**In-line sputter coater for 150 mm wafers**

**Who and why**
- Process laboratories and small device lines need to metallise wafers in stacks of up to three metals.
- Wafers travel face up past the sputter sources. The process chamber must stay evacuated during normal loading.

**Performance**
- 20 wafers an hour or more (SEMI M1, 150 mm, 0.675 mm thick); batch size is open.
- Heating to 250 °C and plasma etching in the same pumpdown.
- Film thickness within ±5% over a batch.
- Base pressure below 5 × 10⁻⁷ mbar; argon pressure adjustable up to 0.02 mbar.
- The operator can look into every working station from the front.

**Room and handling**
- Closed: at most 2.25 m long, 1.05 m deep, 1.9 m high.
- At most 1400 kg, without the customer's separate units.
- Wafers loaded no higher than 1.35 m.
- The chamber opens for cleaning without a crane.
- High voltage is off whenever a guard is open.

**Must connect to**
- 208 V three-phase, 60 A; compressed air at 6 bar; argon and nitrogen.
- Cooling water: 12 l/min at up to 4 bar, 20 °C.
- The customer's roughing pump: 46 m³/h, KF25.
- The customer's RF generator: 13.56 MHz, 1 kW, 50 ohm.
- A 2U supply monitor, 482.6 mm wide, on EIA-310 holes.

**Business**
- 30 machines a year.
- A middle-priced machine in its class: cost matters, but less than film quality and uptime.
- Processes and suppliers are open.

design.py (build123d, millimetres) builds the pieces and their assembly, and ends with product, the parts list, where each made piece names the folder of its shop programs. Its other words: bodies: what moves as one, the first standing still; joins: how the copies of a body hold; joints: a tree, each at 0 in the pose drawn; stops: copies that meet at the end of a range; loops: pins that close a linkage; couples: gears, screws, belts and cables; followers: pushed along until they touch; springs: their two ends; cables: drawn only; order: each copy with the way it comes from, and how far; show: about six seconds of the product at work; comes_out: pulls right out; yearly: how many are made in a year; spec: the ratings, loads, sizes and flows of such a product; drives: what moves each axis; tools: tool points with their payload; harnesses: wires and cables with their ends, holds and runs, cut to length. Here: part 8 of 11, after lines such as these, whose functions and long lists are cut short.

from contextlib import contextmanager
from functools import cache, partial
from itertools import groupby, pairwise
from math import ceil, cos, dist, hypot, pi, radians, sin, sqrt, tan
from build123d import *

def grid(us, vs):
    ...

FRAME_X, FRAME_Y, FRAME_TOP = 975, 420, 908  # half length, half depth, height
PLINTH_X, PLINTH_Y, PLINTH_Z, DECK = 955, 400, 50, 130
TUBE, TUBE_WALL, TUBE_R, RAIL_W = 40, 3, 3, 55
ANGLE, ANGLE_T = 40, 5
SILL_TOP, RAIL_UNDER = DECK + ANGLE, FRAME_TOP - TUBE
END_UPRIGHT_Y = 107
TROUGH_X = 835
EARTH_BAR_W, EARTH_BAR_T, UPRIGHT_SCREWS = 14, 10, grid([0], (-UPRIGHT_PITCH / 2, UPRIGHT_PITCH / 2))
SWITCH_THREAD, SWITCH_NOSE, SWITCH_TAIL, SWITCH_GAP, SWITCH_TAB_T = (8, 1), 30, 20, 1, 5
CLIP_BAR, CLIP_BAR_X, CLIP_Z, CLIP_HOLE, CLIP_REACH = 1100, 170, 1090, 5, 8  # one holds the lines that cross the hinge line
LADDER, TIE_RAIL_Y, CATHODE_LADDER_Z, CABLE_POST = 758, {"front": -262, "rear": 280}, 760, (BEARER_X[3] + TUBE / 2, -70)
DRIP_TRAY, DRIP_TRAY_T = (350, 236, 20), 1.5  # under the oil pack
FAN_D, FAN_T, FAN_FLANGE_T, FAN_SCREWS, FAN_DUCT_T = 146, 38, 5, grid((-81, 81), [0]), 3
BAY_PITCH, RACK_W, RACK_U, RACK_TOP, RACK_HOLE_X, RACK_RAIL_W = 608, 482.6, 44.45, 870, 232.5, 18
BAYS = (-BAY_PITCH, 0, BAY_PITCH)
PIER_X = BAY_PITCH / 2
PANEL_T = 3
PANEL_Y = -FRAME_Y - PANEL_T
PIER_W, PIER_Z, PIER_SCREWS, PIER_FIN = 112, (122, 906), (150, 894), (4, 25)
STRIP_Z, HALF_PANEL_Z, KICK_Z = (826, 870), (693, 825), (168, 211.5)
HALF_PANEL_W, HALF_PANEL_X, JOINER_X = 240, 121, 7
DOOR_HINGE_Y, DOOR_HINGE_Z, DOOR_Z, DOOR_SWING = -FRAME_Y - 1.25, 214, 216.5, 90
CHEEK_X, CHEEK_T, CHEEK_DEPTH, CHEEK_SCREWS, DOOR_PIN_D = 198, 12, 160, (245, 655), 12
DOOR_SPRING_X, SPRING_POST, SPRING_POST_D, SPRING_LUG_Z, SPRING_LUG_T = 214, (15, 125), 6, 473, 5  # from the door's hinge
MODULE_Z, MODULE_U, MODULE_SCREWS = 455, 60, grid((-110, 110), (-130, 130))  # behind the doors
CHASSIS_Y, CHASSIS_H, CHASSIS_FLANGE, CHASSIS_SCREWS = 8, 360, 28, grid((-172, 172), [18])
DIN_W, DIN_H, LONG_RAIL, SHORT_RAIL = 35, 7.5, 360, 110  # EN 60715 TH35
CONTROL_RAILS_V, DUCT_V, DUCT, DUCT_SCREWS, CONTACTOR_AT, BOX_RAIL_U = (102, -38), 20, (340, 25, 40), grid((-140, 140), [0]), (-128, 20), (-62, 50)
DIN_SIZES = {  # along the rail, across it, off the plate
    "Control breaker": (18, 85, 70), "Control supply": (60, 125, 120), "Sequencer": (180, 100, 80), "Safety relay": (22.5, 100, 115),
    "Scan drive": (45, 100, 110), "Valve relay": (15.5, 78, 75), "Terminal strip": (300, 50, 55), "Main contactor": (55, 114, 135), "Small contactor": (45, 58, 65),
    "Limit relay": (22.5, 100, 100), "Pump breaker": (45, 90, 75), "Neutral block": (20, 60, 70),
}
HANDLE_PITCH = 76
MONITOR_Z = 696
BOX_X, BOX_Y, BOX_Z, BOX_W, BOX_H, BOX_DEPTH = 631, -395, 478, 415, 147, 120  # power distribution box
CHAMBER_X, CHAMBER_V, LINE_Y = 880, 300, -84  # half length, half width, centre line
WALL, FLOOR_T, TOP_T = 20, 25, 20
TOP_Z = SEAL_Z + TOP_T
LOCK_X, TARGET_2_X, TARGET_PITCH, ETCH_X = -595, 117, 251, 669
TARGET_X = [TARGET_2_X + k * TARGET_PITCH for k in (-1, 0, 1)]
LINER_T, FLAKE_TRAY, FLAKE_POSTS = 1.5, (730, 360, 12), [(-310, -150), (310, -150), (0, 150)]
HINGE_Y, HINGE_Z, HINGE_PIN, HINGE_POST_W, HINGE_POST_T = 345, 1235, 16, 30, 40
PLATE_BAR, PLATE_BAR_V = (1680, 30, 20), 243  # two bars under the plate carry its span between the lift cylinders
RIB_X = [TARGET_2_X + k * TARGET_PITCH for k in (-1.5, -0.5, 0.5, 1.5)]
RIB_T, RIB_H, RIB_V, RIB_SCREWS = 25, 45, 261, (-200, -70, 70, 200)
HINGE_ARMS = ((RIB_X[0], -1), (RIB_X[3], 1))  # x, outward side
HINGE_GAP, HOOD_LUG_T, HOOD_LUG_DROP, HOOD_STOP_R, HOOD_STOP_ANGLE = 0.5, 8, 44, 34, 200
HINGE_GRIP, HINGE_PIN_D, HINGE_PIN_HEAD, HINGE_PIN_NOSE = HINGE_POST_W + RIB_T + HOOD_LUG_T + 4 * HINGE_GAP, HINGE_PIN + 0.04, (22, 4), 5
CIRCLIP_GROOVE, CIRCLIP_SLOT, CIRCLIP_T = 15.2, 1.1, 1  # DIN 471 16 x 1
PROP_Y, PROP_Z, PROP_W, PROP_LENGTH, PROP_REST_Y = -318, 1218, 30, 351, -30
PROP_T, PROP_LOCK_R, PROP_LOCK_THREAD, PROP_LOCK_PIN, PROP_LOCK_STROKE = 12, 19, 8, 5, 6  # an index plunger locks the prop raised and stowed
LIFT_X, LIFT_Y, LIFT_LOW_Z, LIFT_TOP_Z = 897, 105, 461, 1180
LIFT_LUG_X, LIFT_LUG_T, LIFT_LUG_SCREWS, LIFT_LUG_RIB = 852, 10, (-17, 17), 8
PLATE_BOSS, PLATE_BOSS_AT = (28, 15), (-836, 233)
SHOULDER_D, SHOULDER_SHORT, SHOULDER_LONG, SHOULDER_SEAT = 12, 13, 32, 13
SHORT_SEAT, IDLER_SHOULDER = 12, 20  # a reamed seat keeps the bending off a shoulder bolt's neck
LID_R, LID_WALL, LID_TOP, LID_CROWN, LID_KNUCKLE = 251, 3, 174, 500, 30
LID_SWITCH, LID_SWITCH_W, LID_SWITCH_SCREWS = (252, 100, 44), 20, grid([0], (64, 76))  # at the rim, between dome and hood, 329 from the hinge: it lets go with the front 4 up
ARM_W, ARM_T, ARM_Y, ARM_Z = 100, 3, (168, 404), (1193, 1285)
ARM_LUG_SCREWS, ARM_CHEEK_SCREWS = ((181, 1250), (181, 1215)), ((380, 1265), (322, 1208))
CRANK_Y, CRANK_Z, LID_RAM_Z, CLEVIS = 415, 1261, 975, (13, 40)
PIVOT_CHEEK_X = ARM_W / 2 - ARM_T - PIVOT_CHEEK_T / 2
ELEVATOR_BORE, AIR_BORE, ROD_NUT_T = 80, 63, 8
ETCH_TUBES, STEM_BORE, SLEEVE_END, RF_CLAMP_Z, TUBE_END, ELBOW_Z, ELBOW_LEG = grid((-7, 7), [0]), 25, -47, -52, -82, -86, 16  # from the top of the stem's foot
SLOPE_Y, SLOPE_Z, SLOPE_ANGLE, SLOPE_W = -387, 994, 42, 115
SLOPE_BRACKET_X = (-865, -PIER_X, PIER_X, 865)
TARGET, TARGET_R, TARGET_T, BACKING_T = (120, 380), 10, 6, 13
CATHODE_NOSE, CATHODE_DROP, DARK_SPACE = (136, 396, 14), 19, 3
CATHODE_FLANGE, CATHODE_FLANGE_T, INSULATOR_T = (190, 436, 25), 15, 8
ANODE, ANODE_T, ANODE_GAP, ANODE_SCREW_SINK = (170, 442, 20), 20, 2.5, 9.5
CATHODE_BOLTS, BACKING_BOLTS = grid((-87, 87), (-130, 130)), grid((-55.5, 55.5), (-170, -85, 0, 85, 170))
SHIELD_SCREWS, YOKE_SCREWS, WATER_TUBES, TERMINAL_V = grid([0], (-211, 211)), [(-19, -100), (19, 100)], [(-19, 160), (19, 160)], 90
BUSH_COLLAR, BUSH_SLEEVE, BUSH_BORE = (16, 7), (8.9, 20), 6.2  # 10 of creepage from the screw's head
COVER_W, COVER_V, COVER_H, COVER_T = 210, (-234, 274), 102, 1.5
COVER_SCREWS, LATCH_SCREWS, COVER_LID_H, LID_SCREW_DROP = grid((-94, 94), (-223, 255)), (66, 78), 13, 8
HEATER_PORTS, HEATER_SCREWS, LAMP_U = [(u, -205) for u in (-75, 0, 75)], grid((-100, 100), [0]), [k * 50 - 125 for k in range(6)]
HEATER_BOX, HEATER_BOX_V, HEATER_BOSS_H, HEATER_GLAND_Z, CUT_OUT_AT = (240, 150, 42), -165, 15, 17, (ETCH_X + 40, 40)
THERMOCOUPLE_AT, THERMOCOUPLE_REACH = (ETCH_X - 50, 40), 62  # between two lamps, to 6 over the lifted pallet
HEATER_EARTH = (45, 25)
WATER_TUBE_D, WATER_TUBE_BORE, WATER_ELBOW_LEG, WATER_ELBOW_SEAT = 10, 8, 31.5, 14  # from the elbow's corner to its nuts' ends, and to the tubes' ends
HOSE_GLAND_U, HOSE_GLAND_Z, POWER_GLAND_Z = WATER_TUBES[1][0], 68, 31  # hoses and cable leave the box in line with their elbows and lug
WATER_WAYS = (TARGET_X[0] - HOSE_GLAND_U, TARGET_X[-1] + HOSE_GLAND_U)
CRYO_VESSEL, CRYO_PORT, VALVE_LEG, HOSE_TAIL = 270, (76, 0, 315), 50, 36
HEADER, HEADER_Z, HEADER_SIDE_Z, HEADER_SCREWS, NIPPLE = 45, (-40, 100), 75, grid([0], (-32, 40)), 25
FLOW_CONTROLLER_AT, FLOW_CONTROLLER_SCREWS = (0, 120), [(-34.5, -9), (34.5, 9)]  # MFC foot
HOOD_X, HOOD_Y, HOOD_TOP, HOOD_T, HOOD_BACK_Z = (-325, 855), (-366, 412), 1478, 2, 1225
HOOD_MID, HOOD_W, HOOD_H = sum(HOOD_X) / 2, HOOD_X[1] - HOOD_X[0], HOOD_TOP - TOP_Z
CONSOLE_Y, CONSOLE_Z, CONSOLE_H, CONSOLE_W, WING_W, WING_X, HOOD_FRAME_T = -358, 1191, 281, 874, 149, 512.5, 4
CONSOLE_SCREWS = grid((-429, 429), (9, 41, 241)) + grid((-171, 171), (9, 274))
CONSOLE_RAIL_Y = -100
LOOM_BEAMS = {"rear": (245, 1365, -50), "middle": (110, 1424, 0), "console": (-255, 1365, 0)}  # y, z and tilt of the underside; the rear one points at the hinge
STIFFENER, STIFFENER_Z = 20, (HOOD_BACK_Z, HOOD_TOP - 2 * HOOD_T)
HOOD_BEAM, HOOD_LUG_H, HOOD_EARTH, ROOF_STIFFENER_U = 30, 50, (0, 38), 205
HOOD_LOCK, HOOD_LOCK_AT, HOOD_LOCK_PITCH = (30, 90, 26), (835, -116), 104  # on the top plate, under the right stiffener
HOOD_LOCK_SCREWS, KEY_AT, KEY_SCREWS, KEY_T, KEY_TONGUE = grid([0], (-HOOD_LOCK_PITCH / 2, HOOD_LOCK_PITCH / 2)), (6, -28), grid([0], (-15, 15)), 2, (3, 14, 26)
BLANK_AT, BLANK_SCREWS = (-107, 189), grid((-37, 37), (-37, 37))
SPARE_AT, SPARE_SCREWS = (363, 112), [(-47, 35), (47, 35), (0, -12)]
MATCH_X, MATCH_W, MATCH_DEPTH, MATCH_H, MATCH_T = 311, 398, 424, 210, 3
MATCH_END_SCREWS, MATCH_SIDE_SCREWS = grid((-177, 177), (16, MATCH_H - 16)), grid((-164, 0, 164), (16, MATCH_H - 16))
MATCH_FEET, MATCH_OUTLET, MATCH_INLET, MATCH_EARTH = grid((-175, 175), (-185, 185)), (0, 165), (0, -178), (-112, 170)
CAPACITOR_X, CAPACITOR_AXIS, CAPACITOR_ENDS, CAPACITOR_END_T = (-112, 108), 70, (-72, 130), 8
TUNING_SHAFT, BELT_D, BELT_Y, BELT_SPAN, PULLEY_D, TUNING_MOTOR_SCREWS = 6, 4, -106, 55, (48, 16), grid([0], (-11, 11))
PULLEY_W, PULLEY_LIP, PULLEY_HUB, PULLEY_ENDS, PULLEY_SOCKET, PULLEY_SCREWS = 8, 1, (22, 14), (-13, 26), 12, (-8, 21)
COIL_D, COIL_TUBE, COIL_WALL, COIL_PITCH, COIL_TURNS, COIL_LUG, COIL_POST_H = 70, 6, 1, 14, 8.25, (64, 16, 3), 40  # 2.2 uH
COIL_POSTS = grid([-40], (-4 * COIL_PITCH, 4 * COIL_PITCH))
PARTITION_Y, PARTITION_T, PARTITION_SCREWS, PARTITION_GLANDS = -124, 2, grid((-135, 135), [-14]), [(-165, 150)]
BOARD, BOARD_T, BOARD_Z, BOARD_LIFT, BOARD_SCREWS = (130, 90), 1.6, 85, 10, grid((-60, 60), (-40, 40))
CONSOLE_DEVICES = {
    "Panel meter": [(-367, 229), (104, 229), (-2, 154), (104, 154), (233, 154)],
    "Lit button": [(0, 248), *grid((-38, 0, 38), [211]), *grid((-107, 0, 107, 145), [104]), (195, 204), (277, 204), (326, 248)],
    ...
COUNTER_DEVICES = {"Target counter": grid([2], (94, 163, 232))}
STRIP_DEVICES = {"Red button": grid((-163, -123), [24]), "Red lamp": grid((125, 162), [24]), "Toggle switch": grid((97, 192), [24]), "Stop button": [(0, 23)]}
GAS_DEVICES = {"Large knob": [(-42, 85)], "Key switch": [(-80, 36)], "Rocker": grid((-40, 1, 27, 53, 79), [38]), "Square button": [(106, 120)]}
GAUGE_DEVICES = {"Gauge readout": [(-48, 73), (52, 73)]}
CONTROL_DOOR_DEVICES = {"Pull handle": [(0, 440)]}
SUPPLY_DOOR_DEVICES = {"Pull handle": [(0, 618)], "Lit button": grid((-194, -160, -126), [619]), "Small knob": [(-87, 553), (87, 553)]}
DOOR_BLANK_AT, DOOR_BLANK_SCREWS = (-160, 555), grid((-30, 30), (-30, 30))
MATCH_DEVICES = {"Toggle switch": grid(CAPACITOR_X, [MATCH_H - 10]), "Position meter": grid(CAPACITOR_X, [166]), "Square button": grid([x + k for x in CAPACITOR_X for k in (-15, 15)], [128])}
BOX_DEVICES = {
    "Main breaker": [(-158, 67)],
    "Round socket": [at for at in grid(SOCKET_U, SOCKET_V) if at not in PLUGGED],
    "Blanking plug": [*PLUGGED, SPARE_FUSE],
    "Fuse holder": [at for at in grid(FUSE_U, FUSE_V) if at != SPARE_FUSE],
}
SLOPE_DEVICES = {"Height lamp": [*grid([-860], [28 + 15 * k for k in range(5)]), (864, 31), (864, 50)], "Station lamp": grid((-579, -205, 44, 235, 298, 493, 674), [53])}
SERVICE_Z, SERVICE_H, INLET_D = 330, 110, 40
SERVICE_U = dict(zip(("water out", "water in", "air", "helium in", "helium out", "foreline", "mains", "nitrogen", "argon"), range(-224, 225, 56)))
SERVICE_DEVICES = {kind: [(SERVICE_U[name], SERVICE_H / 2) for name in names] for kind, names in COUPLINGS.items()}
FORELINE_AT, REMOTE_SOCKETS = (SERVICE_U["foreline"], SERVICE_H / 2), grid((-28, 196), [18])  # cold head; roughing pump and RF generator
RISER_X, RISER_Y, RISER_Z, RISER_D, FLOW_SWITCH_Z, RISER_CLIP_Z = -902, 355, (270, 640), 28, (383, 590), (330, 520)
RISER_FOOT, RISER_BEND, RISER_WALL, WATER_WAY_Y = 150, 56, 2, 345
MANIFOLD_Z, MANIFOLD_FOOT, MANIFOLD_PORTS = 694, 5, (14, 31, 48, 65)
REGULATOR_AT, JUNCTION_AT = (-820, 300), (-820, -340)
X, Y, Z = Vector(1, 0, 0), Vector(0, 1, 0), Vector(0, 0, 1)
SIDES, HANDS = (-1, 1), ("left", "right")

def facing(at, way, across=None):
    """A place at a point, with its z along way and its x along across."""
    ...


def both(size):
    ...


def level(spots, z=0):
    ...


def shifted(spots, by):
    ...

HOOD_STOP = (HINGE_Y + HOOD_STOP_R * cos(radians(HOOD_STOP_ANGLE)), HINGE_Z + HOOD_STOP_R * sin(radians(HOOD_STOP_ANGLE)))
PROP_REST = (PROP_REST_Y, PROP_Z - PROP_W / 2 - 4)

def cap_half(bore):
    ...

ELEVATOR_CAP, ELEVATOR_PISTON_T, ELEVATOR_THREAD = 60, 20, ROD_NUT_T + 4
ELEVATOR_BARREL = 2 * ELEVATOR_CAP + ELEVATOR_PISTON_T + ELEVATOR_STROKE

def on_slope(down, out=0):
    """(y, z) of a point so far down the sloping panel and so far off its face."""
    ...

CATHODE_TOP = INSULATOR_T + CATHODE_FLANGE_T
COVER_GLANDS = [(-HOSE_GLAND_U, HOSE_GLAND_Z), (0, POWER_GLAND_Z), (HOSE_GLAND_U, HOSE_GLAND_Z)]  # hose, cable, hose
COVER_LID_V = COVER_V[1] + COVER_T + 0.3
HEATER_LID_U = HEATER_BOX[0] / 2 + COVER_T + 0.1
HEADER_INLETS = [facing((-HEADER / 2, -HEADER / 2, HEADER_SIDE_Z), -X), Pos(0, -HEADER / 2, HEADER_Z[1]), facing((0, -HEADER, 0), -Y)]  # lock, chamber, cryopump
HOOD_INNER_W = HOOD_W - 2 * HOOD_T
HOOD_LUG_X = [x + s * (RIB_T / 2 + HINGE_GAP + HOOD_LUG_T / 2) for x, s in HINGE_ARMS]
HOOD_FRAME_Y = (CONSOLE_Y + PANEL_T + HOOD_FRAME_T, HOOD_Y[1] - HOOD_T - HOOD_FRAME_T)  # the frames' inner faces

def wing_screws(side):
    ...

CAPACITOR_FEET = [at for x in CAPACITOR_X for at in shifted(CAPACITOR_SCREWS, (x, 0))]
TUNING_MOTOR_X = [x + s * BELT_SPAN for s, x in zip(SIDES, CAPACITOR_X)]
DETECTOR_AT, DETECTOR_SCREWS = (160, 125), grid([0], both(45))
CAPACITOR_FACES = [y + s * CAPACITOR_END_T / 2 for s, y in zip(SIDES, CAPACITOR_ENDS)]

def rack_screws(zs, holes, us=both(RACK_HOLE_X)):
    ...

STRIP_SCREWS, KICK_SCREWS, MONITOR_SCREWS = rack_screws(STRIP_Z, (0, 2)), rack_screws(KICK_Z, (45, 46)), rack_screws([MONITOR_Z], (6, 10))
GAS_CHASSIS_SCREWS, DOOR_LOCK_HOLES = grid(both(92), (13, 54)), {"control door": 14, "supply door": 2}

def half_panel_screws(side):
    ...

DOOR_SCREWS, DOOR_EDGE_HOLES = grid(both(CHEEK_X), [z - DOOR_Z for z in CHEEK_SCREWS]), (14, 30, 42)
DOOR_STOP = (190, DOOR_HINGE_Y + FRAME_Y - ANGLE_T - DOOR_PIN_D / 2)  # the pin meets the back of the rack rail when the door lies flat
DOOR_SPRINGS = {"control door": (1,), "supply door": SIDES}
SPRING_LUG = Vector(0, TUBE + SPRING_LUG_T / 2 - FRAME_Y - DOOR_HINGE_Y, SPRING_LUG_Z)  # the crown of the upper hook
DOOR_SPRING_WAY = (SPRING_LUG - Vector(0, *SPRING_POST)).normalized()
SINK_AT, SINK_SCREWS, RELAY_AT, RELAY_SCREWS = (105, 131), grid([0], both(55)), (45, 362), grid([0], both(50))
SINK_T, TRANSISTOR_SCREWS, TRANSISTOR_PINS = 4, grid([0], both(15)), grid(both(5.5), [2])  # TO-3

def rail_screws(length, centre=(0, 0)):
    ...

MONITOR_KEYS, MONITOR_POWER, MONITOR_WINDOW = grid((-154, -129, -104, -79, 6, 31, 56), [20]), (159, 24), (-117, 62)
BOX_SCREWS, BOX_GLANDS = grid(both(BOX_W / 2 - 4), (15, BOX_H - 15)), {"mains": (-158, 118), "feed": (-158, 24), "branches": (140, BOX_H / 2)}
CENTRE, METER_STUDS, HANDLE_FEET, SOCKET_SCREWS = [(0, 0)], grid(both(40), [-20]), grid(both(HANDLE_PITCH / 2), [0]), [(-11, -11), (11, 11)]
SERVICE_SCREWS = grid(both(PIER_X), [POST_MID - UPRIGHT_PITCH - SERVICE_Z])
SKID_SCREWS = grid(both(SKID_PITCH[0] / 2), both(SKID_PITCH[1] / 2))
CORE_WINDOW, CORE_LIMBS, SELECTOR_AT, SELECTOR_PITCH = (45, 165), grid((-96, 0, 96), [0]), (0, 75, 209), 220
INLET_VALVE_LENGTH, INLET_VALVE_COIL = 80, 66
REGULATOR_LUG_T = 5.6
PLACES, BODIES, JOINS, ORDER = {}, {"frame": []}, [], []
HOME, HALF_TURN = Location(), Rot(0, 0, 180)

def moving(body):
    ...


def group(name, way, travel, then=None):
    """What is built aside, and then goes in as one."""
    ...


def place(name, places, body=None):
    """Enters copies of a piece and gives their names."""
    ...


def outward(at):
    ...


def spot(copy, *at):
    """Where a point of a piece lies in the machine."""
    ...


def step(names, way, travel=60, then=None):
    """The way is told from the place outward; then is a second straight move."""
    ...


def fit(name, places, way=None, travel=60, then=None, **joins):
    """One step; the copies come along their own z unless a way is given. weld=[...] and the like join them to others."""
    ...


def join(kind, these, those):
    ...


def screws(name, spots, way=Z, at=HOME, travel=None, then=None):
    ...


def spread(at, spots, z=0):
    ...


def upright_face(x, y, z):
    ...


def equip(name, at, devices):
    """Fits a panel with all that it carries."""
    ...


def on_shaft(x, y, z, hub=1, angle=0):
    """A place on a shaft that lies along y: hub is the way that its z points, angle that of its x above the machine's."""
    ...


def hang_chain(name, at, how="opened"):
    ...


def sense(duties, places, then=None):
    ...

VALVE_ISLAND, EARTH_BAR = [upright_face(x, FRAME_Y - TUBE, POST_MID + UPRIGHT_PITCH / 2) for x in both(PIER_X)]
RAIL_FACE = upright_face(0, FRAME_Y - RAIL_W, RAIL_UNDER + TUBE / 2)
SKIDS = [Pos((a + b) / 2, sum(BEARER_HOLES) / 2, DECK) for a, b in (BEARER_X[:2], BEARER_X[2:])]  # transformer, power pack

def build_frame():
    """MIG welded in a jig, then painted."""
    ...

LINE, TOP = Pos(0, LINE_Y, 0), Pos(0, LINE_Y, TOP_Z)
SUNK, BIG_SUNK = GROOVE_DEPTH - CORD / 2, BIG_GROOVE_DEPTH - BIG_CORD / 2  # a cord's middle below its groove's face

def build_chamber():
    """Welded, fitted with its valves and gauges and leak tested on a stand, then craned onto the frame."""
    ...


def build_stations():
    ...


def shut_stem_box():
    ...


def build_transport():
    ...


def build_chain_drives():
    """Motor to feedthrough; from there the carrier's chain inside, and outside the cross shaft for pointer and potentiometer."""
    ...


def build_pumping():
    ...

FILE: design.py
def build_cathode(k, at):
    fit("Cathode seal", at * Pos(0, 0, SUNK))
    fit("Cathode insulator", at)
    fit("Cathode seal", at * Pos(0, 0, INSULATOR_T - SUNK))
    with group(f"cathode {k}", Z, 80):
        tubes = fit("Water tube", spread(at, WATER_TUBES, CATHODE_TOP), weld=fit("Cathode body", at))
        yoke = fit("Magnet yoke", at, -Z)
        screws("Cap screw M5x16", level(YOKE_SCREWS), -Z, at)
        fit("Outer magnet", at, -Z, magnet=yoke)
        fit("Centre magnet", at, -Z, magnet=yoke)
        fit("Water guide", at, -Z)
        for seal in ("Water seal", "Backing seal"):
            fit(seal, at * Pos(0, 0, SUNK - CATHODE_DROP), -Z)
        with group(f"bonded target {k}", -Z, 30):  # indium bond
            fit("Target", at * Pos(0, 0, -CATHODE_DROP - BACKING_T), -Z, solder=fit("Backing plate", at * Pos(0, 0, -CATHODE_DROP)))
        screws("Cap screw M5x50", level(BACKING_BOLTS, CATHODE_TOP), Z, at)
        screws("Pan screw M5x8", [(0, TERMINAL_V, CATHODE_TOP)], Z, at)
        fit("Water elbow", spread(at, WATER_TUBES, HOSE_GLAND_Z), crimp=tubes)  # its nut swages the ferrules onto the tube
    fit("Insulating bush", spread(at, CATHODE_BOLTS, CATHODE_TOP))
    screws("Cap screw M6x40", level(CATHODE_BOLTS, CATHODE_TOP + BUSH_COLLAR[1]), Z, at)
    fit("Station divider", at * Pos(0, 0, -TOP_T), -Z)
    anode = at * Pos(0, 0, -TOP_T - LINER_T)
    fit("Anode frame", anode, -Z)
    screws("Cap screw M5x20", level(SHIELD_SCREWS, ANODE_SCREW_SINK - ANODE_T), -Z, anode)
    fit("Cathode box", at)
    screws("Pan screw M4x8", level(COVER_SCREWS, COVER_T), Z, at)
    inlet, power, outlet = [at * facing((u, COVER_V[1], z), Y) for u, z in COVER_GLANDS]
    fit("Cable gland", power, travel=10)
    fit("Gland nut", power * facing((0, 0, -COVER_T), -Z), travel=10)
    fit("Grommet", [inlet, outlet], travel=10)


def shut_cathode_box(at):
    lid = at * Pos(0, 0, COVER_H + COVER_T) * Rot(0, 180, 0)
    fit("Cathode box lid", lid, Z)
    screws("Pan screw M3x6", [(0, COVER_LID_V, LID_SCREW_DROP)], Y, lid)
    latch = at * upright_face(0, COVER_V[0], 0)
    fit("Box latch", latch)
    screws("Pan screw M3x6", level(grid([0], LATCH_SCREWS), 2), Z, latch)


def ram(name, low, high, bodies, way, then=None):
    """A cylinder between two pins that lie along x."""
    along = (Vector(high) - Vector(low)).normalized()
    step(place(name + " barrel", facing(low, along), bodies[0]) + place(name + " rod", facing(high, along), bodies[1]), way, 60, then)


def build_top_plate():
    with moving("top plate"), group("top plate", Z, 300):
        plate = fit("Top plate", TOP)
        fit("Plate bar", spread(TOP, grid([0], both(PLATE_BAR_V)), -TOP_T), -Z, weld=plate)
        fit("Plate boss", TOP * Pos(*PLATE_BOSS_AT), weld=plate)  # tacked on once the plate is faced
        fit("Rib", spread(TOP, grid(RIB_X[1:3], [0])))
        arms = fit("Hinge arm", [TOP * Pos(x, 0, 0) for x, _ in HINGE_ARMS])
        screws("Cap screw M8x55", level(grid(RIB_X, RIB_SCREWS), RIB_H), Z, TOP)
        fit("Lift lug", [Pos(s * CHAMBER_X, LIFT_Y, TOP_Z) * turn for s, turn in zip(SIDES, (HALF_TURN, HOME))])
        screws("Cap screw M8x20", level(grid(both(LIFT_LUG_X), [LIFT_Y + k for k in LIFT_LUG_SCREWS]), TOP_Z + LIFT_LUG_T))
        side = RIB_X[3] + RIB_T / 2
        fit("Stop pin", facing((side - 22, *PROP_REST), X), press=arms[1:])
        with moving("prop"), group("prop", X, 30):
            pivot = Pos(side + SHOULDER_SHORT / 2, PROP_Y, PROP_Z)
            fit("Hood prop", pivot)
            lock = pivot * facing((PROP_T / 2, -PROP_LOCK_R, 0), X)
            step(place("Prop lock body", lock) + place("Prop lock pin", lock, "prop lock"), X, 25)
        fit("Short pivot screw", facing((side - SHORT_SEAT, PROP_Y, PROP_Z), X), travel=45)
        rim = TOP * Pos(LOCK_X + LID_SWITCH[0], LID_SWITCH[1])
        with group("lid switch", Z, 30):
            fit("Lid switch bracket", rim)
            sense(["lid"], rim * facing((0, 0, LID_SWITCH[2]), -Z))
        screws("Pan screw M4x10", level(LID_SWITCH_SCREWS, SWITCH_TAB_T), Z, rim)
        heater = TOP * Pos(ETCH_X, 0, 0)
        with group("lamp cassette", -Z, 60):  # it comes down by its two screws for a change of lamps
            reflector = fit("Heater reflector", heater * Pos(0, 0, -TOP_T))
            fit("Heater lamp", [heater * facing((u, 0, -TOP_T - 18), Y) for u in LAMP_U], travel=360, snap=reflector)
        screws("Pan screw M5x10", level(HEATER_SCREWS, -TOP_T - 1.5), -Z, heater)
        fit("Port seal", spread(heater, HEATER_PORTS, SUNK))
        fit("Heater feedthrough", spread(heater, HEATER_PORTS))
        fit("Feedthrough nut", [heater * facing(spot, -Z) for spot in level(HEATER_PORTS, -TOP_T)])
        box = heater * Pos(0, HEATER_BOX_V, HEATER_BOSS_H)
        fit("Heater box", box)
        gland = box * facing((0, HEATER_BOX[1] / 2, HEATER_GLAND_Z), Y)
        fit("Cable gland", gland, travel=10)
        fit("Gland nut", gland * facing((0, 0, -COVER_T), -Z), travel=10)
        screws("Pan screw M4x5", level([HEATER_EARTH], COVER_T), Z, box)
        fit("Heater cut-out", TOP * Pos(*CUT_OUT_AT))
        fit("Heater thermocouple", TOP * Pos(*THERMOCOUPLE_AT), travel=70)
        fit("Hood lock", TOP * Pos(*HOOD_LOCK_AT))
        screws("Pan screw M4x10", level(shifted(HOOD_LOCK_SCREWS, HOOD_LOCK_AT), 3), Z, TOP)
        fit("Feedthrough nut", spread(heater, HEATER_PORTS, HEATER_BOSS_H + COVER_T))
        for k, x in enumerate(TARGET_X, 1):
            build_cathode(k, TOP * Pos(x, 0, 0))
    with moving("top plate"):  # once the cables are on their terminals
        fit("Heater box lid", box * Pos(0, 0, HEATER_BOX[2] + 2 * COVER_T) * Rot(0, 180, 0), Z)
        for s in SIDES:
            screws("Pan screw M3x6", [(s * HEATER_LID_U, 30, HEATER_BOX[2] - 6)], X * s, box)
        for x in TARGET_X:
            shut_cathode_box(TOP * Pos(x, 0, 0))
    for s, hand in zip(SIDES, HANDS):
        ram("Lift cylinder", (s * LIFT_X, LIFT_Y, LIFT_LOW_Z), (s * LIFT_X, LIFT_Y, LIFT_TOP_Z), (hand + " lift barrel", hand + " lift rod"), -Y, X * 3 * s)
        fit("Short pivot screw", facing((s * (LIFT_X + SHOULDER_SHORT / 2 + SHORT_SEAT), LIFT_Y, LIFT_LOW_Z), X * -s), travel=45)
        with moving("top plate"):
            fit("Short pivot screw", facing((s * (LIFT_X - SHOULDER_SHORT / 2 - SHORT_SEAT), LIFT_Y, LIFT_TOP_Z), X * s), travel=45)
    return arms


LID_RAM_X = LOCK_X - PIVOT_CHEEK_X


def build_lid():
    at, pivot = TOP * Pos(LOCK_X, 0, 0), Pos(LOCK_X, HINGE_Y, HINGE_Z)
    with moving("lid"):
        with group("lid", Z, 200):
            flange = fit("Lid flange", at)
            dome = fit("Lid dome", at, weld=flange)
            fit("Lid lug", at, Y, weld=dome)
            fit("Lid flag", at, X, weld=dome)
            fit("Lid handle", at * upright_face(0, -sqrt(LID_R ** 2 - (HANDLE_PITCH / 2 - 3) ** 2), 36), weld=dome)
            fit("Lid seal", at * Pos(0, 0, BIG_SUNK), -Z, snap=flange)
            fit("Lid arm", pivot, Y)
            cheeks = fit("Pivot cheek", spread(pivot, grid(both(PIVOT_CHEEK_X), [0])), -Z, 100)
            for s in SIDES:
                screws("Button screw M6x12", [(LOCK_X + s * ARM_W / 2, y, z) for y, z in ARM_LUG_SCREWS + ARM_CHEEK_SCREWS], X * s)
            screws("Button screw M6x12", [(LOCK_X, HINGE_Y - 60, ARM_Z[1])])
        fit("Lid pin", facing((LOCK_X + 45, HINGE_Y, HINGE_Z), -X), travel=100, press=cheeks)
    ram("Lid cylinder", (LID_RAM_X, HINGE_Y, LID_RAM_Z), (LID_RAM_X, CRANK_Y, CRANK_Z), ("lid barrel", "lid rod"), Y)
    fit("Lid cylinder pivot", facing((LOCK_X - HINGE_POST_W / 2 + SHOULDER_SEAT, HINGE_Y, LID_RAM_Z), -X), travel=70)
    with moving("lid"):
        fit("Crank pin", facing((LID_RAM_X + 16, CRANK_Y, CRANK_Z), -X), press=cheeks[:1])


MATCH = Pos(MATCH_X, 0, HOOD_TOP)


TUNERS = ("load", "tune")


def pulley_screws(at, hub, heights):
    screws(f"Set screw M4x{(hub - TUNING_SHAFT) // 2}", [(hub / 2, 0, z) for z in heights], X, at)


def build_tuning_drives(floor):
    """Each motor turns a capacitor through a belt at 3 to 1; the potentiometer sits on the capacitor's own pulley."""
    wheels = [floor * on_shaft(x, BELT_Y, CAPACITOR_AXIS, 1, 90) for x in CAPACITOR_X]
    with group("tuning drives", -Y, 14, Z * 220):
        fit("Match partition", floor * Pos(0, PARTITION_Y))
        for name, x, motor_x, wheel in zip(TUNERS, CAPACITOR_X, TUNING_MOTOR_X, wheels):
            motor, small = floor * on_shaft(motor_x, PARTITION_Y - PARTITION_T, CAPACITOR_AXIS), floor * on_shaft(motor_x, BELT_Y, CAPACITOR_AXIS, 1, 90)
            step(place("Tuning motor case", motor) + place("Tuning motor shaft", motor, name + " motor"), -Y, 30)
            screws("Pan screw M3x6", level(TUNING_MOTOR_SCREWS, PARTITION_T), Z, motor)
            with moving(name + " motor"):
                fit("Motor pulley", small)
                pulley_screws(small, PULLEY_HUB[1], PULLEY_SCREWS[:1])
            sensor = floor * on_shaft(x, PARTITION_Y, CAPACITOR_AXIS)
            step(place("Feedback potentiometer case", sensor) + place("Feedback potentiometer shaft", sensor, name + " capacitor"), -Y, 20)
            fit("Potentiometer nut", sensor, travel=20)
            with moving(name + " capacitor"):
                fit("Capacitor pulley", wheel)
            hang_chain("Tuning belt", floor * on_shaft(x, BELT_Y, CAPACITOR_AXIS, 1, 180 * (motor_x < x)), "wound")
    screws("Pan screw M4x5", level(shifted(PARTITION_SCREWS, (0, PARTITION_Y)), PARTITION_T), Z, floor)
    for name, wheel in zip(TUNERS, wheels):
        with moving(name + " capacitor"):
            pulley_screws(wheel, PULLEY_HUB[0], PULLEY_SCREWS)

def build_matching_network():
    floor = MATCH * Pos(0, 0, MATCH_T)
    fit("Grommet", MATCH * Pos(*MATCH_INLET), travel=10)
    with group("match pan", Z, 30):
        fit("Match pan", MATCH)
        fit("Cable gland", MATCH * facing((*MATCH_OUTLET, 0), -Z), travel=10)
        fit("Gland nut", floor * Pos(*MATCH_OUTLET), travel=10)
        for name, at in zip(TUNERS, spread(floor, grid(CAPACITOR_X, [0]))):
            fixed = place("Capacitor end", spread(at, grid([0], CAPACITOR_ENDS))) + place("Capacitor stator", at) + place("Capacitor wiper", at * Pos(0, CAPACITOR_FACES[1], CAPACITOR_AXIS))
            step(fixed + place("Capacitor rotor", at * Pos(0, 0, CAPACITOR_AXIS), name + " capacitor"), Z)
        screws("Pan screw M4x10", level(CAPACITOR_FEET), -Z, MATCH)
    screws("Pan screw M4x8", level(MATCH_FEET), Z, floor)
    screws("Pan screw M4x5", level([MATCH_EARTH]), Z, floor)
    fit("Coil post", spread(floor, COIL_POSTS))
    with group("coil", Z, 120):
        axis = facing((0, -COIL_TURNS * COIL_PITCH / 2, COIL_POST_H + COIL_LUG[2] + (COIL_D + COIL_TUBE) / 2), Y, -Z)
        fit("Match coil", floor * axis * Rot(0, 0, -180 * (COIL_TURNS % 1)), Z, solder=fit("Coil lug", spread(floor, COIL_POSTS, COIL_POST_H)))
    screws("Pan screw M4x10", level(COIL_POSTS, COIL_POST_H + COIL_LUG[2]), Z, floor)
    build_tuning_drives(floor)
    fit("Grommet", [floor * facing((x, PARTITION_Y - PARTITION_T, z), -Y) for x, z in PARTITION_GLANDS], travel=10)
    board = floor * upright_face(0, PARTITION_Y - PARTITION_T, BOARD_Z)
    fit("Board spacer", spread(board, BOARD_SCREWS), travel=10)
    fit("Servo board", board * Pos(0, 0, BOARD_LIFT))
    screws("Pan screw M3x6", level(BOARD_SCREWS, BOARD_LIFT + BOARD_T), Z, board)
    front, back = MATCH * upright_face(0, -MATCH_DEPTH / 2, 0), MATCH * HALF_TURN * upright_face(0, -MATCH_DEPTH / 2, 0)
    sides = [MATCH * Rot(0, 0, s * 90) * upright_face(0, -MATCH_W / 2, 0) for s in SIDES]
    with group("match back", Y, 40):
        fit("Match back", back)
        fit("RF detector", back * Pos(*DETECTOR_AT))
        screws("Pan screw M4x10", level(shifted(DETECTOR_SCREWS, DETECTOR_AT), -PANEL_T), -Z, back)
    for at in sides:
        fit("Match side", at)
    with group("match front", -Y, 40):
        equip("Match front", front, MATCH_DEVICES)
    fit("Match lid", MATCH * Pos(0, 0, MATCH_H) * Rot(180, 0, 0), Z)
    for at, spots in ((front, MATCH_END_SCREWS), (back, MATCH_END_SCREWS), *((side, MATCH_SIDE_SCREWS) for side in sides)):
        screws("Pan screw M4x8", level(spots), Z, at)


def build_hood(arms):
    with moving("hood"), group("hood", Z, 400):
        hood = fit("Hood", Pos(HOOD_MID, 0, TOP_Z))
        for s, turn in zip(SIDES, (HOME, HALF_TURN)):
            fit("Hood stiffener", Pos(MATCH_X + s * ROOF_STIFFENER_U, sum(HOOD_FRAME_Y) / 2, HOOD_TOP - HOOD_T) * turn * Rot(180, 0, 0), -Z, weld=hood)
        fit("Hood beam", [Pos(HOOD_MID, y, z) * Rot(tilt, 0, 0) * Pos(0, HOOD_BEAM / 2, HOOD_BEAM) for y, z, tilt in LOOM_BEAMS.values()], -Z, HOOD_H, weld=hood)
        fit("Hood front frame", upright_face(HOOD_MID, HOOD_FRAME_Y[0], TOP_Z), weld=hood)
        for s, turn in zip(SIDES, (HOME, HALF_TURN)):
            side = Pos(HOOD_MID + s * HOOD_INNER_W / 2, sum(HOOD_FRAME_Y) / 2, 0) * turn
            fit("Hood stiffener", [side * Pos(0, 0, z) * Rot(flip, 0, 0) for z, flip in zip(STIFFENER_Z, (0, 180))], X * -s, weld=hood)
            fit("Hood side post", side * Pos(0, 0, sum(STIFFENER_Z) / 2) * Rot(90, 0, 0), X * -s, weld=hood)
        tongue = LINE * Pos(*HOOD_LOCK_AT, HOOD_BACK_Z) * Pos(*KEY_AT)
        fit("Hood lock tongue", tongue, -Z)
        screws("Pan screw M4x8", level(KEY_SCREWS, -KEY_T), -Z, tongue)
        with group("hood back", Y, 140):
            rear = fit("Hood rear frame", upright_face(HOOD_MID, HOOD_FRAME_Y[1] + HOOD_FRAME_T, HOOD_BACK_Z), Y, weld=hood)
            beam = fit("Hood beam", Pos(HOOD_MID, HOOD_FRAME_Y[1], HINGE_Z + HOOD_LUG_H - HOOD_BEAM) * Rot(-90, 0, 0), -Y, weld=hood + rear)
            for x in HOOD_LUG_X:
                fit("Hood lug", Pos(x, HINGE_Y, HINGE_Z), -Z, 100, weld=rear + beam)
        screws("Hex bolt M6x12", [(HOOD_LUG_X[1] + HOOD_LUG_T / 2, *HOOD_EARTH)], X, Pos(0, HINGE_Y, HINGE_Z))  # earth
        console = upright_face(HOOD_MID, CONSOLE_Y, CONSOLE_Z)
        with group("console", -Y, 100):
            sheet = equip("Console panel", console, CONSOLE_DEVICES)
            fit("Name plate", console * Pos(0, 24), glue=sheet)
            for name, centre, spots in (("Tall blank", BLANK_AT, BLANK_SCREWS), ("Wide blank", SPARE_AT, SPARE_SCREWS)):
                fit(name, console * Pos(*centre))
                screws("Pan screw M3x6", level(shifted(spots, centre), 1.5), Z, console)
        fit("Spare bay panel", console * Pos(-WING_X, 0))
        with group("counters", -Y, 100):
            equip("Counter panel", console * Pos(WING_X, 0), COUNTER_DEVICES)
        screws("Pan screw M4x8", level(CONSOLE_SCREWS + [at for s in SIDES for at in shifted(wing_screws(s), (s * WING_X, 0))]), Z, console)
        fill_rail(facing((MATCH_X, CONSOLE_RAIL_Y, HOOD_TOP - HOOD_T), -Z), LONG_RAIL, ["Terminal strip"])
        build_matching_network()
    with moving("top plate"):
        for (x, s), arm in zip(HINGE_ARMS, arms):
            at = facing((x - s * (RIB_T / 2 + 2 * HINGE_GAP + HINGE_POST_W), HINGE_Y, HINGE_Z), X * s)
            pin = fit("Hinge pin", at, X * -s, 75, Z * -40, press=[arm])
            fit("Hinge circlip", at * Pos(0, 0, HINGE_GRIP + (CIRCLIP_SLOT - CIRCLIP_T) / 2), travel=10, snap=pin)
            fit("Stop pin", facing((x - s * RIB_T / 2, *HOOD_STOP), X * s), X * -s, 130, Z * -60, press=[arm])


FORELINE = Pos(FORELINE_AT[0], FRAME_Y - TUBE - PANEL_T, SERVICE_Z + FORELINE_AT[1])


def build_services():
    at = upright_face(0, FRAME_Y - TUBE - PANEL_T, SERVICE_Z)
    with group("service panel", -Y, 35):
        equip("Service panel", at, SERVICE_DEVICES)
        with group("foreline header", -Y, 60):
            header = fit("Foreline header", FORELINE)
            fit("Hose tail", FORELINE * facing((0, HOSE_TAIL, 0), -Y), Y, weld=header)
            for inlet in HEADER_INLETS:
                fit("Hose nipple", FORELINE * inlet, weld=header)
        screws("Pan screw M5x10", level(shifted(HEADER_SCREWS, FORELINE_AT), -PANEL_T), -Z, at)
        fit("Round socket", [at * facing(centre, -Z, Y) for centre in level(REMOTE_SOCKETS, -PANEL_T)], travel=20)
        screws("Pan screw M3x6", level([hole for centre in REMOTE_SOCKETS for hole in shifted(SOCKET_SCREWS, centre)], -PANEL_T - 2.5), -Z, at)
    for hole in level(SERVICE_SCREWS):
        screws("Hex bolt M6x12", [hole], Z, at, then=X * -30)
    fan = SKIDS[0] * facing((0, 0, -TUBE), -Z)
    fit("Transformer fan", fan, travel=8, then=X * 200)
    screws("Pan screw M4x10", level(FAN_SCREWS, FAN_FLANGE_T), Z, fan)
    step(place("Transformer core", SKIDS[0]) + place("Transformer coil", SKIDS[0]), Z)
    pack = SKIDS[1] * Pos(0, 0, DRIP_TRAY_T)
    for name, at in (("Drip tray", SKIDS[1]), ("Power pack", pack)):
        fit(name, at, then=X * (BAY_PITCH - at.position.X))
    for name, at in (("Hex bolt M6x12", SKIDS[0]), ("Hex bolt M6x20", pack)):
        screws(name, level(SKID_SCREWS, 5), Z, at, 40, Y * -40)
    at = SKIDS[0] * Pos(SELECTOR_AT) * Rot(0, 0, 90)
    fit("Target selector", at)
    screws("Pan screw M5x8", level(grid([0], both(SELECTOR_PITCH / 2)), 3), Z, at)
    for name, spot in (("Air regulator", REGULATOR_AT), ("Line filter", JUNCTION_AT)):
        at = Pos(*spot, DECK + ANGLE_T) * Rot(0, 0, 90)
        fit(name, at)
        screws("Pan screw M5x8", level(grid([0], both(38)), 3), Z, at, then=Y * 11)
    at = Pos(TROUGH_X, 100, DECK + ANGLE_T + 3)
    fit("Gas regulator", at)
    screws("Pan screw M5x8", level(grid([0], both(60)), REGULATOR_LUG_T), Z, at, 12, Vector(-36, 0, 32))
    fit("Valve island", VALVE_ISLAND, travel=20, then=X * -100)
    screws("Hex bolt M6x12", level(UPRIGHT_SCREWS, 3), Z, VALVE_ISLAND, then=X * -12)
    at = Pos(TUBE / 2 - FRAME_X, END_UPRIGHT_Y + TUBE / 2, MANIFOLD_Z)
    fit("Oil manifold", at, Y)
    screws("Pan screw M5x10", [(0, MANIFOLD_FOOT, k) for k in both(18)], Y, at)
    for s in SIDES:
        fit("Tube fitting", [at * facing((0, v + 6, s * 10), Z * s) for v in MANIFOLD_PORTS], travel=15)


def build_water():
    riser = fit("Water riser", Pos(RISER_X, RISER_Y, RISER_Z[0]), -Y, solder=["Riser bracket-1", "Riser bracket-2"])  # a pipe strap holds it in each fork
    fit("Riser barb", facing((RISER_X + RISER_FOOT, RISER_Y, RISER_Z[0]), X), travel=20, solder=riser)
    fit("Water valve", Pos(RISER_X, RISER_Y, RISER_Z[1]), travel=30, solder=riser)
    for z in FLOW_SWITCH_Z:
        fit("Flow switch", Pos(RISER_X, RISER_Y, z), -Y, 20, solder=riser)


def fill_rail(at, length, devices):
    """A mounting rail, with its devices clipped on side by side about its middle."""
    rail = fit("Long mounting rail" if length == LONG_RAIL else "Short mounting rail", at)
    screws("Pan screw M4x5", level(rail_screws(length), 1), Z, at)
    u = -sum(DIN_SIZES[name][0] for name in devices) / 2
    for name in devices:
        fit(name, at * Pos(u + DIN_SIZES[name][0] / 2, 0), travel=20, snap=rail)
        u += DIN_SIZES[name][0]


def control_gear(plate):
    fit("Control plate", plate)
    rows = (["Control breaker", "Control supply", "Sequencer", "Safety relay", "Limit relay", "Scan drive"], ["Terminal strip"] + 3 * ["Valve relay"])
    for v, devices in zip(CONTROL_RAILS_V, rows):
        fill_rail(plate * Pos(0, v, PANEL_T), LONG_RAIL, devices)
    duct = plate * Pos(0, DUCT_V, PANEL_T)
    fit("Wire duct", duct, travel=130)
    screws("Pan screw M4x5", level(DUCT_SCREWS, 1.5), Z, duct)


def supply_gear(plate):
    fit("Chassis plate", plate)
    fit("DC regulator", plate * Pos(MODULE_U, 0, PANEL_T))
    screws("Pan screw M5x10", level(shifted(MODULE_SCREWS, (MODULE_U, 0))), -Z, plate)
    fill_rail(plate * Pos(*CONTACTOR_AT, PANEL_T), SHORT_RAIL, ["Main contactor"])


def build_door(body, name, x, devices, gear):
    hinge, face = Pos(x, DOOR_HINGE_Y, DOOR_HINGE_Z), upright_face(x, PANEL_Y, DOOR_Z)
    kick = upright_face(x, PANEL_Y, KICK_Z[0])
    with group(body, -Y, 260):
        leaves = step(place("Door hinge fixed leaf", hinge) + place("Door hinge moving leaf", hinge, body), Y)
        fit("Kick strip", kick, weld=leaves[:1])  # spot welded
        with moving(body):
            join("weld", equip(name, face, devices), leaves[1:])
            cheeks = fit("Door cheek", spread(hinge, grid(both(CHEEK_X), [0])), Y)
            screws("Pan screw M4x16", level(DOOR_SCREWS), Z, face)
            plate = facing((x, DOOR_HINGE_Y + CHASSIS_Y, MODULE_Z), Y, -X)
            with group(body + " chassis", Y, 160):
                gear(plate)
            for s in SIDES:
                screws("Pan screw M4x16", [(s * (CHEEK_X + CHEEK_T / 2), *at) for at in CHASSIS_SCREWS], X * s, plate)
            if body == "control door":
                for part, centre, spots, seat in (("Heat sink", SINK_AT, SINK_SCREWS, SINK_T), ("Relay box", RELAY_AT, RELAY_SCREWS, 3)):
                    at = hinge * facing((-CHEEK_X - CHEEK_T / 2, *centre), -X)
                    fit(part, at)
                    screws("Pan screw M4x10", level(spots, seat), Z, at)
                at = PLACES["Heat sink"][0] * Pos(0, 0, SINK_T)
                fit("Drive transistor", at)
                screws("Pan screw M3x6", level(TRANSISTOR_SCREWS, 2), Z, at)
            else:
                fit("Door blank", face * Pos(*DOOR_BLANK_AT))
                screws("Pan screw M3x6", level(shifted(DOOR_BLANK_SCREWS, DOOR_BLANK_AT), 1.5), Z, face)
    screws("Pan screw M5x10", level(KICK_SCREWS), Z, kick)
    with moving(body):
        for s, cheek in zip(SIDES, cheeks):
            fit("Door stop pin", hinge * facing((s * (CHEEK_X - CHEEK_T / 2), *DOOR_STOP), X * s), X * -s, 45, Y * 30, press=[cheek])
    for s in DOOR_SPRINGS[body]:
        with moving(body):
            fit("Spring post", hinge * facing((s * (CHEEK_X + CHEEK_T / 2), *SPRING_POST), X * s), travel=12, then=Y * 200)
        rearward = DOOR_SPRING_WAY.cross(X)
        fit("Door spring", hinge * facing(SPRING_LUG + X * s * DOOR_SPRING_X, -DOOR_SPRING_WAY, -rearward), rearward, 175)
    for hand, at in zip(HANDS, rack_screws([DOOR_Z], [DOOR_LOCK_HOLES[body]])):
        with moving(f"{body} {hand} screw"):
            screws("Pan screw M5x8", level([at]), Z, face)


def build_distribution():
    at = Pos(BOX_X, BOX_Y, BOX_Z)
    with group("distribution box", Y, 60):
        case = fit("Distribution case", at)
        fit("Large gland", [at * facing((u, BOX_DEPTH, z), Y) for u, z in BOX_GLANDS.values()], travel=10, snap=case)
        for u, devices in zip(BOX_RAIL_U, (["Neutral block", "Pump breaker", "Small contactor"], 2 * ["Small contactor"])):  # oil pump; lamps and their limiter
            fill_rail(at * upright_face(u, BOX_DEPTH - 2, BOX_H / 2), SHORT_RAIL, devices)
        fit("Distribution end", at * Pos(BOX_W / 2 - 4, 0), -Y, 130)
        screws("Pan screw M3x8", [(u, BOX_DEPTH, z) for u, z in BOX_SCREWS if u > 0], Y, at)
        with group("distribution panel", -Y, 80):
            equip("Distribution panel", upright_face(BOX_X, BOX_Y, BOX_Z), BOX_DEVICES)
        screws("Pan screw M3x8", [(u, 0, z) for u, z in BOX_SCREWS if u > 0], -Y, at)
        fit("Distribution end", at * Pos(4 - BOX_W / 2, 0), -X)  # once the main breaker is wired
        for y, way in ((BOX_DEPTH, Y), (0, -Y)):
            screws("Pan screw M3x8", [(u, y, z) for u, z in BOX_SCREWS if u < 0], way, at)
    screws("Pan screw M4x16", level(grid(both(BOX_W / 2 - 4), (30, 90)), -6), -Z, at)


def build_front():
    at = upright_face(BAY_PITCH, PANEL_Y, MONITOR_Z)
    parts = (("front", CENTRE), ("keypad", CENTRE), ("display", [MONITOR_WINDOW]))
    step([copy for part, spots in parts for copy in place("Monitor " + part, spread(at, spots))], -Y, 200)
    screws("Pan screw M5x10", level(MONITOR_SCREWS), Z, at)
    at = upright_face(-BAY_PITCH, PANEL_Y, STRIP_Z[0])
    with group("power strip", -Y, 100):
        equip("Power strip panel", at, STRIP_DEVICES)
    screws("Pan screw M5x10", level(STRIP_SCREWS), Z, at)
    halves = [upright_face(s * HALF_PANEL_X - BAY_PITCH, PANEL_Y, HALF_PANEL_Z[0]) for s in SIDES]
    with group("gas and gauge panels", -Y, 220):
        fit("Panel joiner", upright_face(-BAY_PITCH, -FRAME_Y, HALF_PANEL_Z[0]))
        for s, at, name, devices in zip(SIDES, halves, ("Gas panel", "Gauge panel"), (GAS_DEVICES, GAUGE_DEVICES)):
            equip(name, at, devices)
            screws("Pan screw M5x8", level(half_panel_screws(s)[2:]), Z, at)
        at = Pos(-BAY_PITCH - HALF_PANEL_X, -FRAME_Y, HALF_PANEL_Z[0] + 2)
        fit("Gas chassis", at, Y)
        screws("Pan screw M3x6", level(GAS_CHASSIS_SCREWS), Z, halves[0])
        fit("Flow controller", at * Pos(*FLOW_CONTROLLER_AT, 1.5))
        screws("Pan screw M4x8", level(shifted(FLOW_CONTROLLER_SCREWS, FLOW_CONTROLLER_AT)), -Z, at)
    for s, at in zip(SIDES, halves):
        screws("Pan screw M5x10", level(half_panel_screws(s)[:2]), Z, at)
    build_door("control door", "Control door", BAYS[0], CONTROL_DOOR_DEVICES, control_gear)
    build_door("supply door", "Supply door", BAYS[1], SUPPLY_DOOR_DEVICES, supply_gear)
    slope = Pos(0, *on_slope(SLOPE_W)) * Rot(SLOPE_ANGLE, 0, 0)
    with group("position panel", outward(slope), 60):
        brackets = fit("Panel bracket", [Pos(x, -FRAME_Y, PIER_SCREWS[1]) for x in SLOPE_BRACKET_X])
        join("weld", brackets, equip("Position panel", slope, SLOPE_DEVICES))
    screws("Pan screw M5x10", [(x, PANEL_Y, PIER_SCREWS[1]) for x in SLOPE_BRACKET_X[::3]], -Y)
    for x, hand in zip(both(PIER_X), HANDS):
        fit("Pier spacer", upright_face(x, -FRAME_Y, PIER_SCREWS[0]))
        with group(hand + " pier", -Y, 80):
            cover = fit("Pier cover", upright_face(x, PANEL_Y, PIER_Z[0]))
            fit("Pier fin", [Pos(x + k, -FRAME_Y - PIER_FIN[1] / 2, PIER_Z[0]) for k in both((PIER_W + PIER_FIN[0]) / 2)], -Y, weld=cover)
        screws("Pan screw M5x10", [(x, PANEL_Y - 2, z) for z in PIER_SCREWS], -Y)


build_frame()
build_water()
build_services()
build_chamber()
build_pumping()
build_chain_drives()
build_stations()
build_transport()
build_distribution()
build_hood(build_top_plate())
shut_stem_box()
build_lid()
build_front()


# ================================================================ oil, water, gas and vacuum lines
CABLES = []
NYLON, BLACK = "#d9d6c8 plastic", "black rubber"
HOSE_BOW, HOSE_LOOP = 30, 210  # behind the hinge line; behind the elbows
RAIL_WAY = RAIL_FACE.position.Y - CLIP_REACH


def line(d, finish, *course, **more):
    """Straight runs with rounded corners; a body's name holds for the points after it."""
    body, points = "frame", []
    for item in course:
        if isinstance(item, str):
            body = item
        else:
            points.append((body, Vector(item)))
    through = []
    for k, ((first, a), (second, b)) in enumerate(zip(points, points[1:])):
        way, starts, ends = (b - a).normalized(), k == 0, k == len(points) - 2
        bend = min(10 * d, (b - a).length * (0.95 if starts or ends else 0.48))
        for on, at in ((first, a if starts else a + way * bend), (second, b if ends else b - way * bend)):
            through.append([on, [round(v, 1) for v in at], [round(v, 3) for v in way]])
    CABLES.append({"d": d, "finish": finish, **more, "through": through})


oil_hose = partial(line, 8, NYLON, bought="aramid-braided thermoplastic hydraulic hose DN4, 8 outside, working 315 bar, least bend radius 40, swaged standpipe ends")
oil_pipe = partial(line, 8, "copper", bought="half-hard copper tube 8 x 1.5, working 200 bar")
water_hose = partial(line, WATER_TUBE_D, NYLON, bought="PA12 tube 10 x 1, working 19 bar, least bend radius 60")


def bulkhead(name, y):
    return [(SERVICE_U[name], v, SERVICE_Z + SERVICE_H / 2) for v in (FRAME_Y - TUBE - PANEL_T - 20, y)]


def lead(d, finish, first, last, *between):
    """Joins two ends; each is a point on what it serves and the way out from there."""
    line(d, finish, *first, *between, *last[::-1])


def plug(copy, at, out=25):
    return [spot(copy, *at), spot(copy, *at[:2], at[2] + out)]


def bowed(x, z, slack):
    """From the rear rail in one free bow to a cathode box; the bow straightens as the top plate lifts."""
    return ["top plate", (x, HINGE_Y + slack, TOP_Z + z)]


def up_rail(x, z):
    """From a height inside the frame, up past the cathodes' cables and through the clip on the rear rail."""
    return [(x, WATER_WAY_Y, z), (x, WATER_WAY_Y, CATHODE_LADDER_Z + 50), (x, RAIL_WAY, RAIL_UNDER - 10), (x, RAIL_WAY, FRAME_TOP + 20)]


def lay_oil():
    """The pack's relief valve holds every line to 70 bar."""
    for k in range(len(MANIFOLD_PORTS)):
        port, n = spot(f"Tube fitting-{k + 1}", 0, 0, 18), 9 * k
        oil_hose(port, port - Z * 110, (n - 925, 160, 385), (n - 925, 40, 300), (n - 925, 40, 141), (n - 925, 408 - n, 141), (395 - n, 408 - n, 141), (395 - n, 345, 307), (395 - n, 250, 307))
    tops = [spot(f"Tube fitting-{k}", 0, 0, 18) for k in range(5, 9)]
    high, low = [spot("Lift cylinder barrel-1", 0, 29, z) for z in (388, 34)]
    oil_hose(tops[0], tops[0] + Z * 55, high + (-35, 125, -85), high + Y * 125, high)
    oil_hose(tops[1], tops[1] + Z * 55, low + (45, 15, 282), low + (45, 15, 150), low + Y * 75, low)
    for top, z, n in zip(tops[2:], (173, 34), (0, 12)):
        port = spot("Lid cylinder barrel-1", -25, 0, z)
        oil_hose(top, (top.X, top.Y, 820 - n), (top.X, 345, 850 - n), (n - 745, 345, 850 - n), (n - 745, port.Y, port.Z), port)
    for z, n in ((34, 0), (388, 14)):
        port = spot("Lift cylinder barrel-2", 0, 29, z)
        oil_hose((410, 225 + n, 307), (LIFT_X, 225 + n, 307), (LIFT_X, 225 + n, port.Z), port)
    for z, n in ((ELEVATOR_CAP / 2, 0), (ELEVATOR_BARREL - ELEVATOR_CAP / 2, 12)):
        port = spot("Elevator cylinder barrel-1", 0, cap_half(ELEVATOR_BORE) - 5, z)
        oil_pipe((350 - n, 110, 307), (350 - n, 5 + n, 307), (350 - n, 5 + n, 136), (LOCK_X, 5 + n, 136), (LOCK_X, 5 + n, port.Z), port)

def lay_water():
    """From the inlet valve through cathodes and platform, and back by the flow switches and the riser; all lines pass behind the transformer."""
    def elbow(k):
        return spot(f"Water elbow-{k}", 0, WATER_ELBOW_SEAT, 0)

    def supply(out, z):
        valve, bend = plug("Inlet valve-1", (0, 0, INLET_VALVE_LENGTH), out)
        return [valve, bend, Vector(bend.X, bend.Y, z)]

    line(20, BLACK, *bulkhead("water out", 290), (-350, WATER_WAY_Y, 385), (-670, WATER_WAY_Y, 385), (-670, RISER_Y, RISER_Z[0]), spot("Riser barb-1", 0, 0, 31))
    lead(12, NYLON, [spot("Water valve-1", u, 0, 22) for u in (36, 130)], supply(45, 470), (-740, WATER_WAY_Y, 470), (-330, WATER_WAY_Y, 470))  # bypass, open while the cathodes rest
    returns = [spot(f"Flow switch-{k}", 0, -153, 0) for k in (1, 2)]
    x = WATER_WAYS[0]
    water_hose(returns[1], returns[1] - Y * 66, (-770, 136, 640), (-770, WATER_WAY_Y, 780), *up_rail(x, 680), *bowed(x, HOSE_GLAND_Z, HOSE_BOW), elbow(1))
    for a, b in ((elbow(k), elbow(k + 1)) for k in (2, 4)):
        water_hose("top plate", a, a + Y * HOSE_LOOP, b + Y * HOSE_LOOP, b)
    x = WATER_WAYS[1]
    water_hose(*supply(70, 540), (-50, 300, 600), (x, 300, 600), *up_rail(x, 780), *bowed(x, HOSE_GLAND_Z, HOSE_BOW), elbow(6))
    line(6, NYLON, returns[0], returns[0] - Y * 20, (-880, 140, 440), (-865, 150, 600), (-865, 212, 726), (-865, WATER_WAY_Y - 12, 805), (ETCH_X - 30, WATER_WAY_Y - 12, 805),
         *etch_lead("Tube elbow-1", ELBOW_LEG, -30))
    line(6, NYLON, *supply(25, 585), (ETCH_X + 30, 280, 585), (ETCH_X + 30, 280, 805), *etch_lead("Tube elbow-2", ELBOW_LEG, 30))


def etch_lead(copy, reach, aside):
    """A loop for the stroke, then straight in through the back of the stem's box."""
    end = spot(copy, 0, reach, 0)
    return [(ETCH_X + aside, 200, end.Z), "etch", end + Y * 130, end]
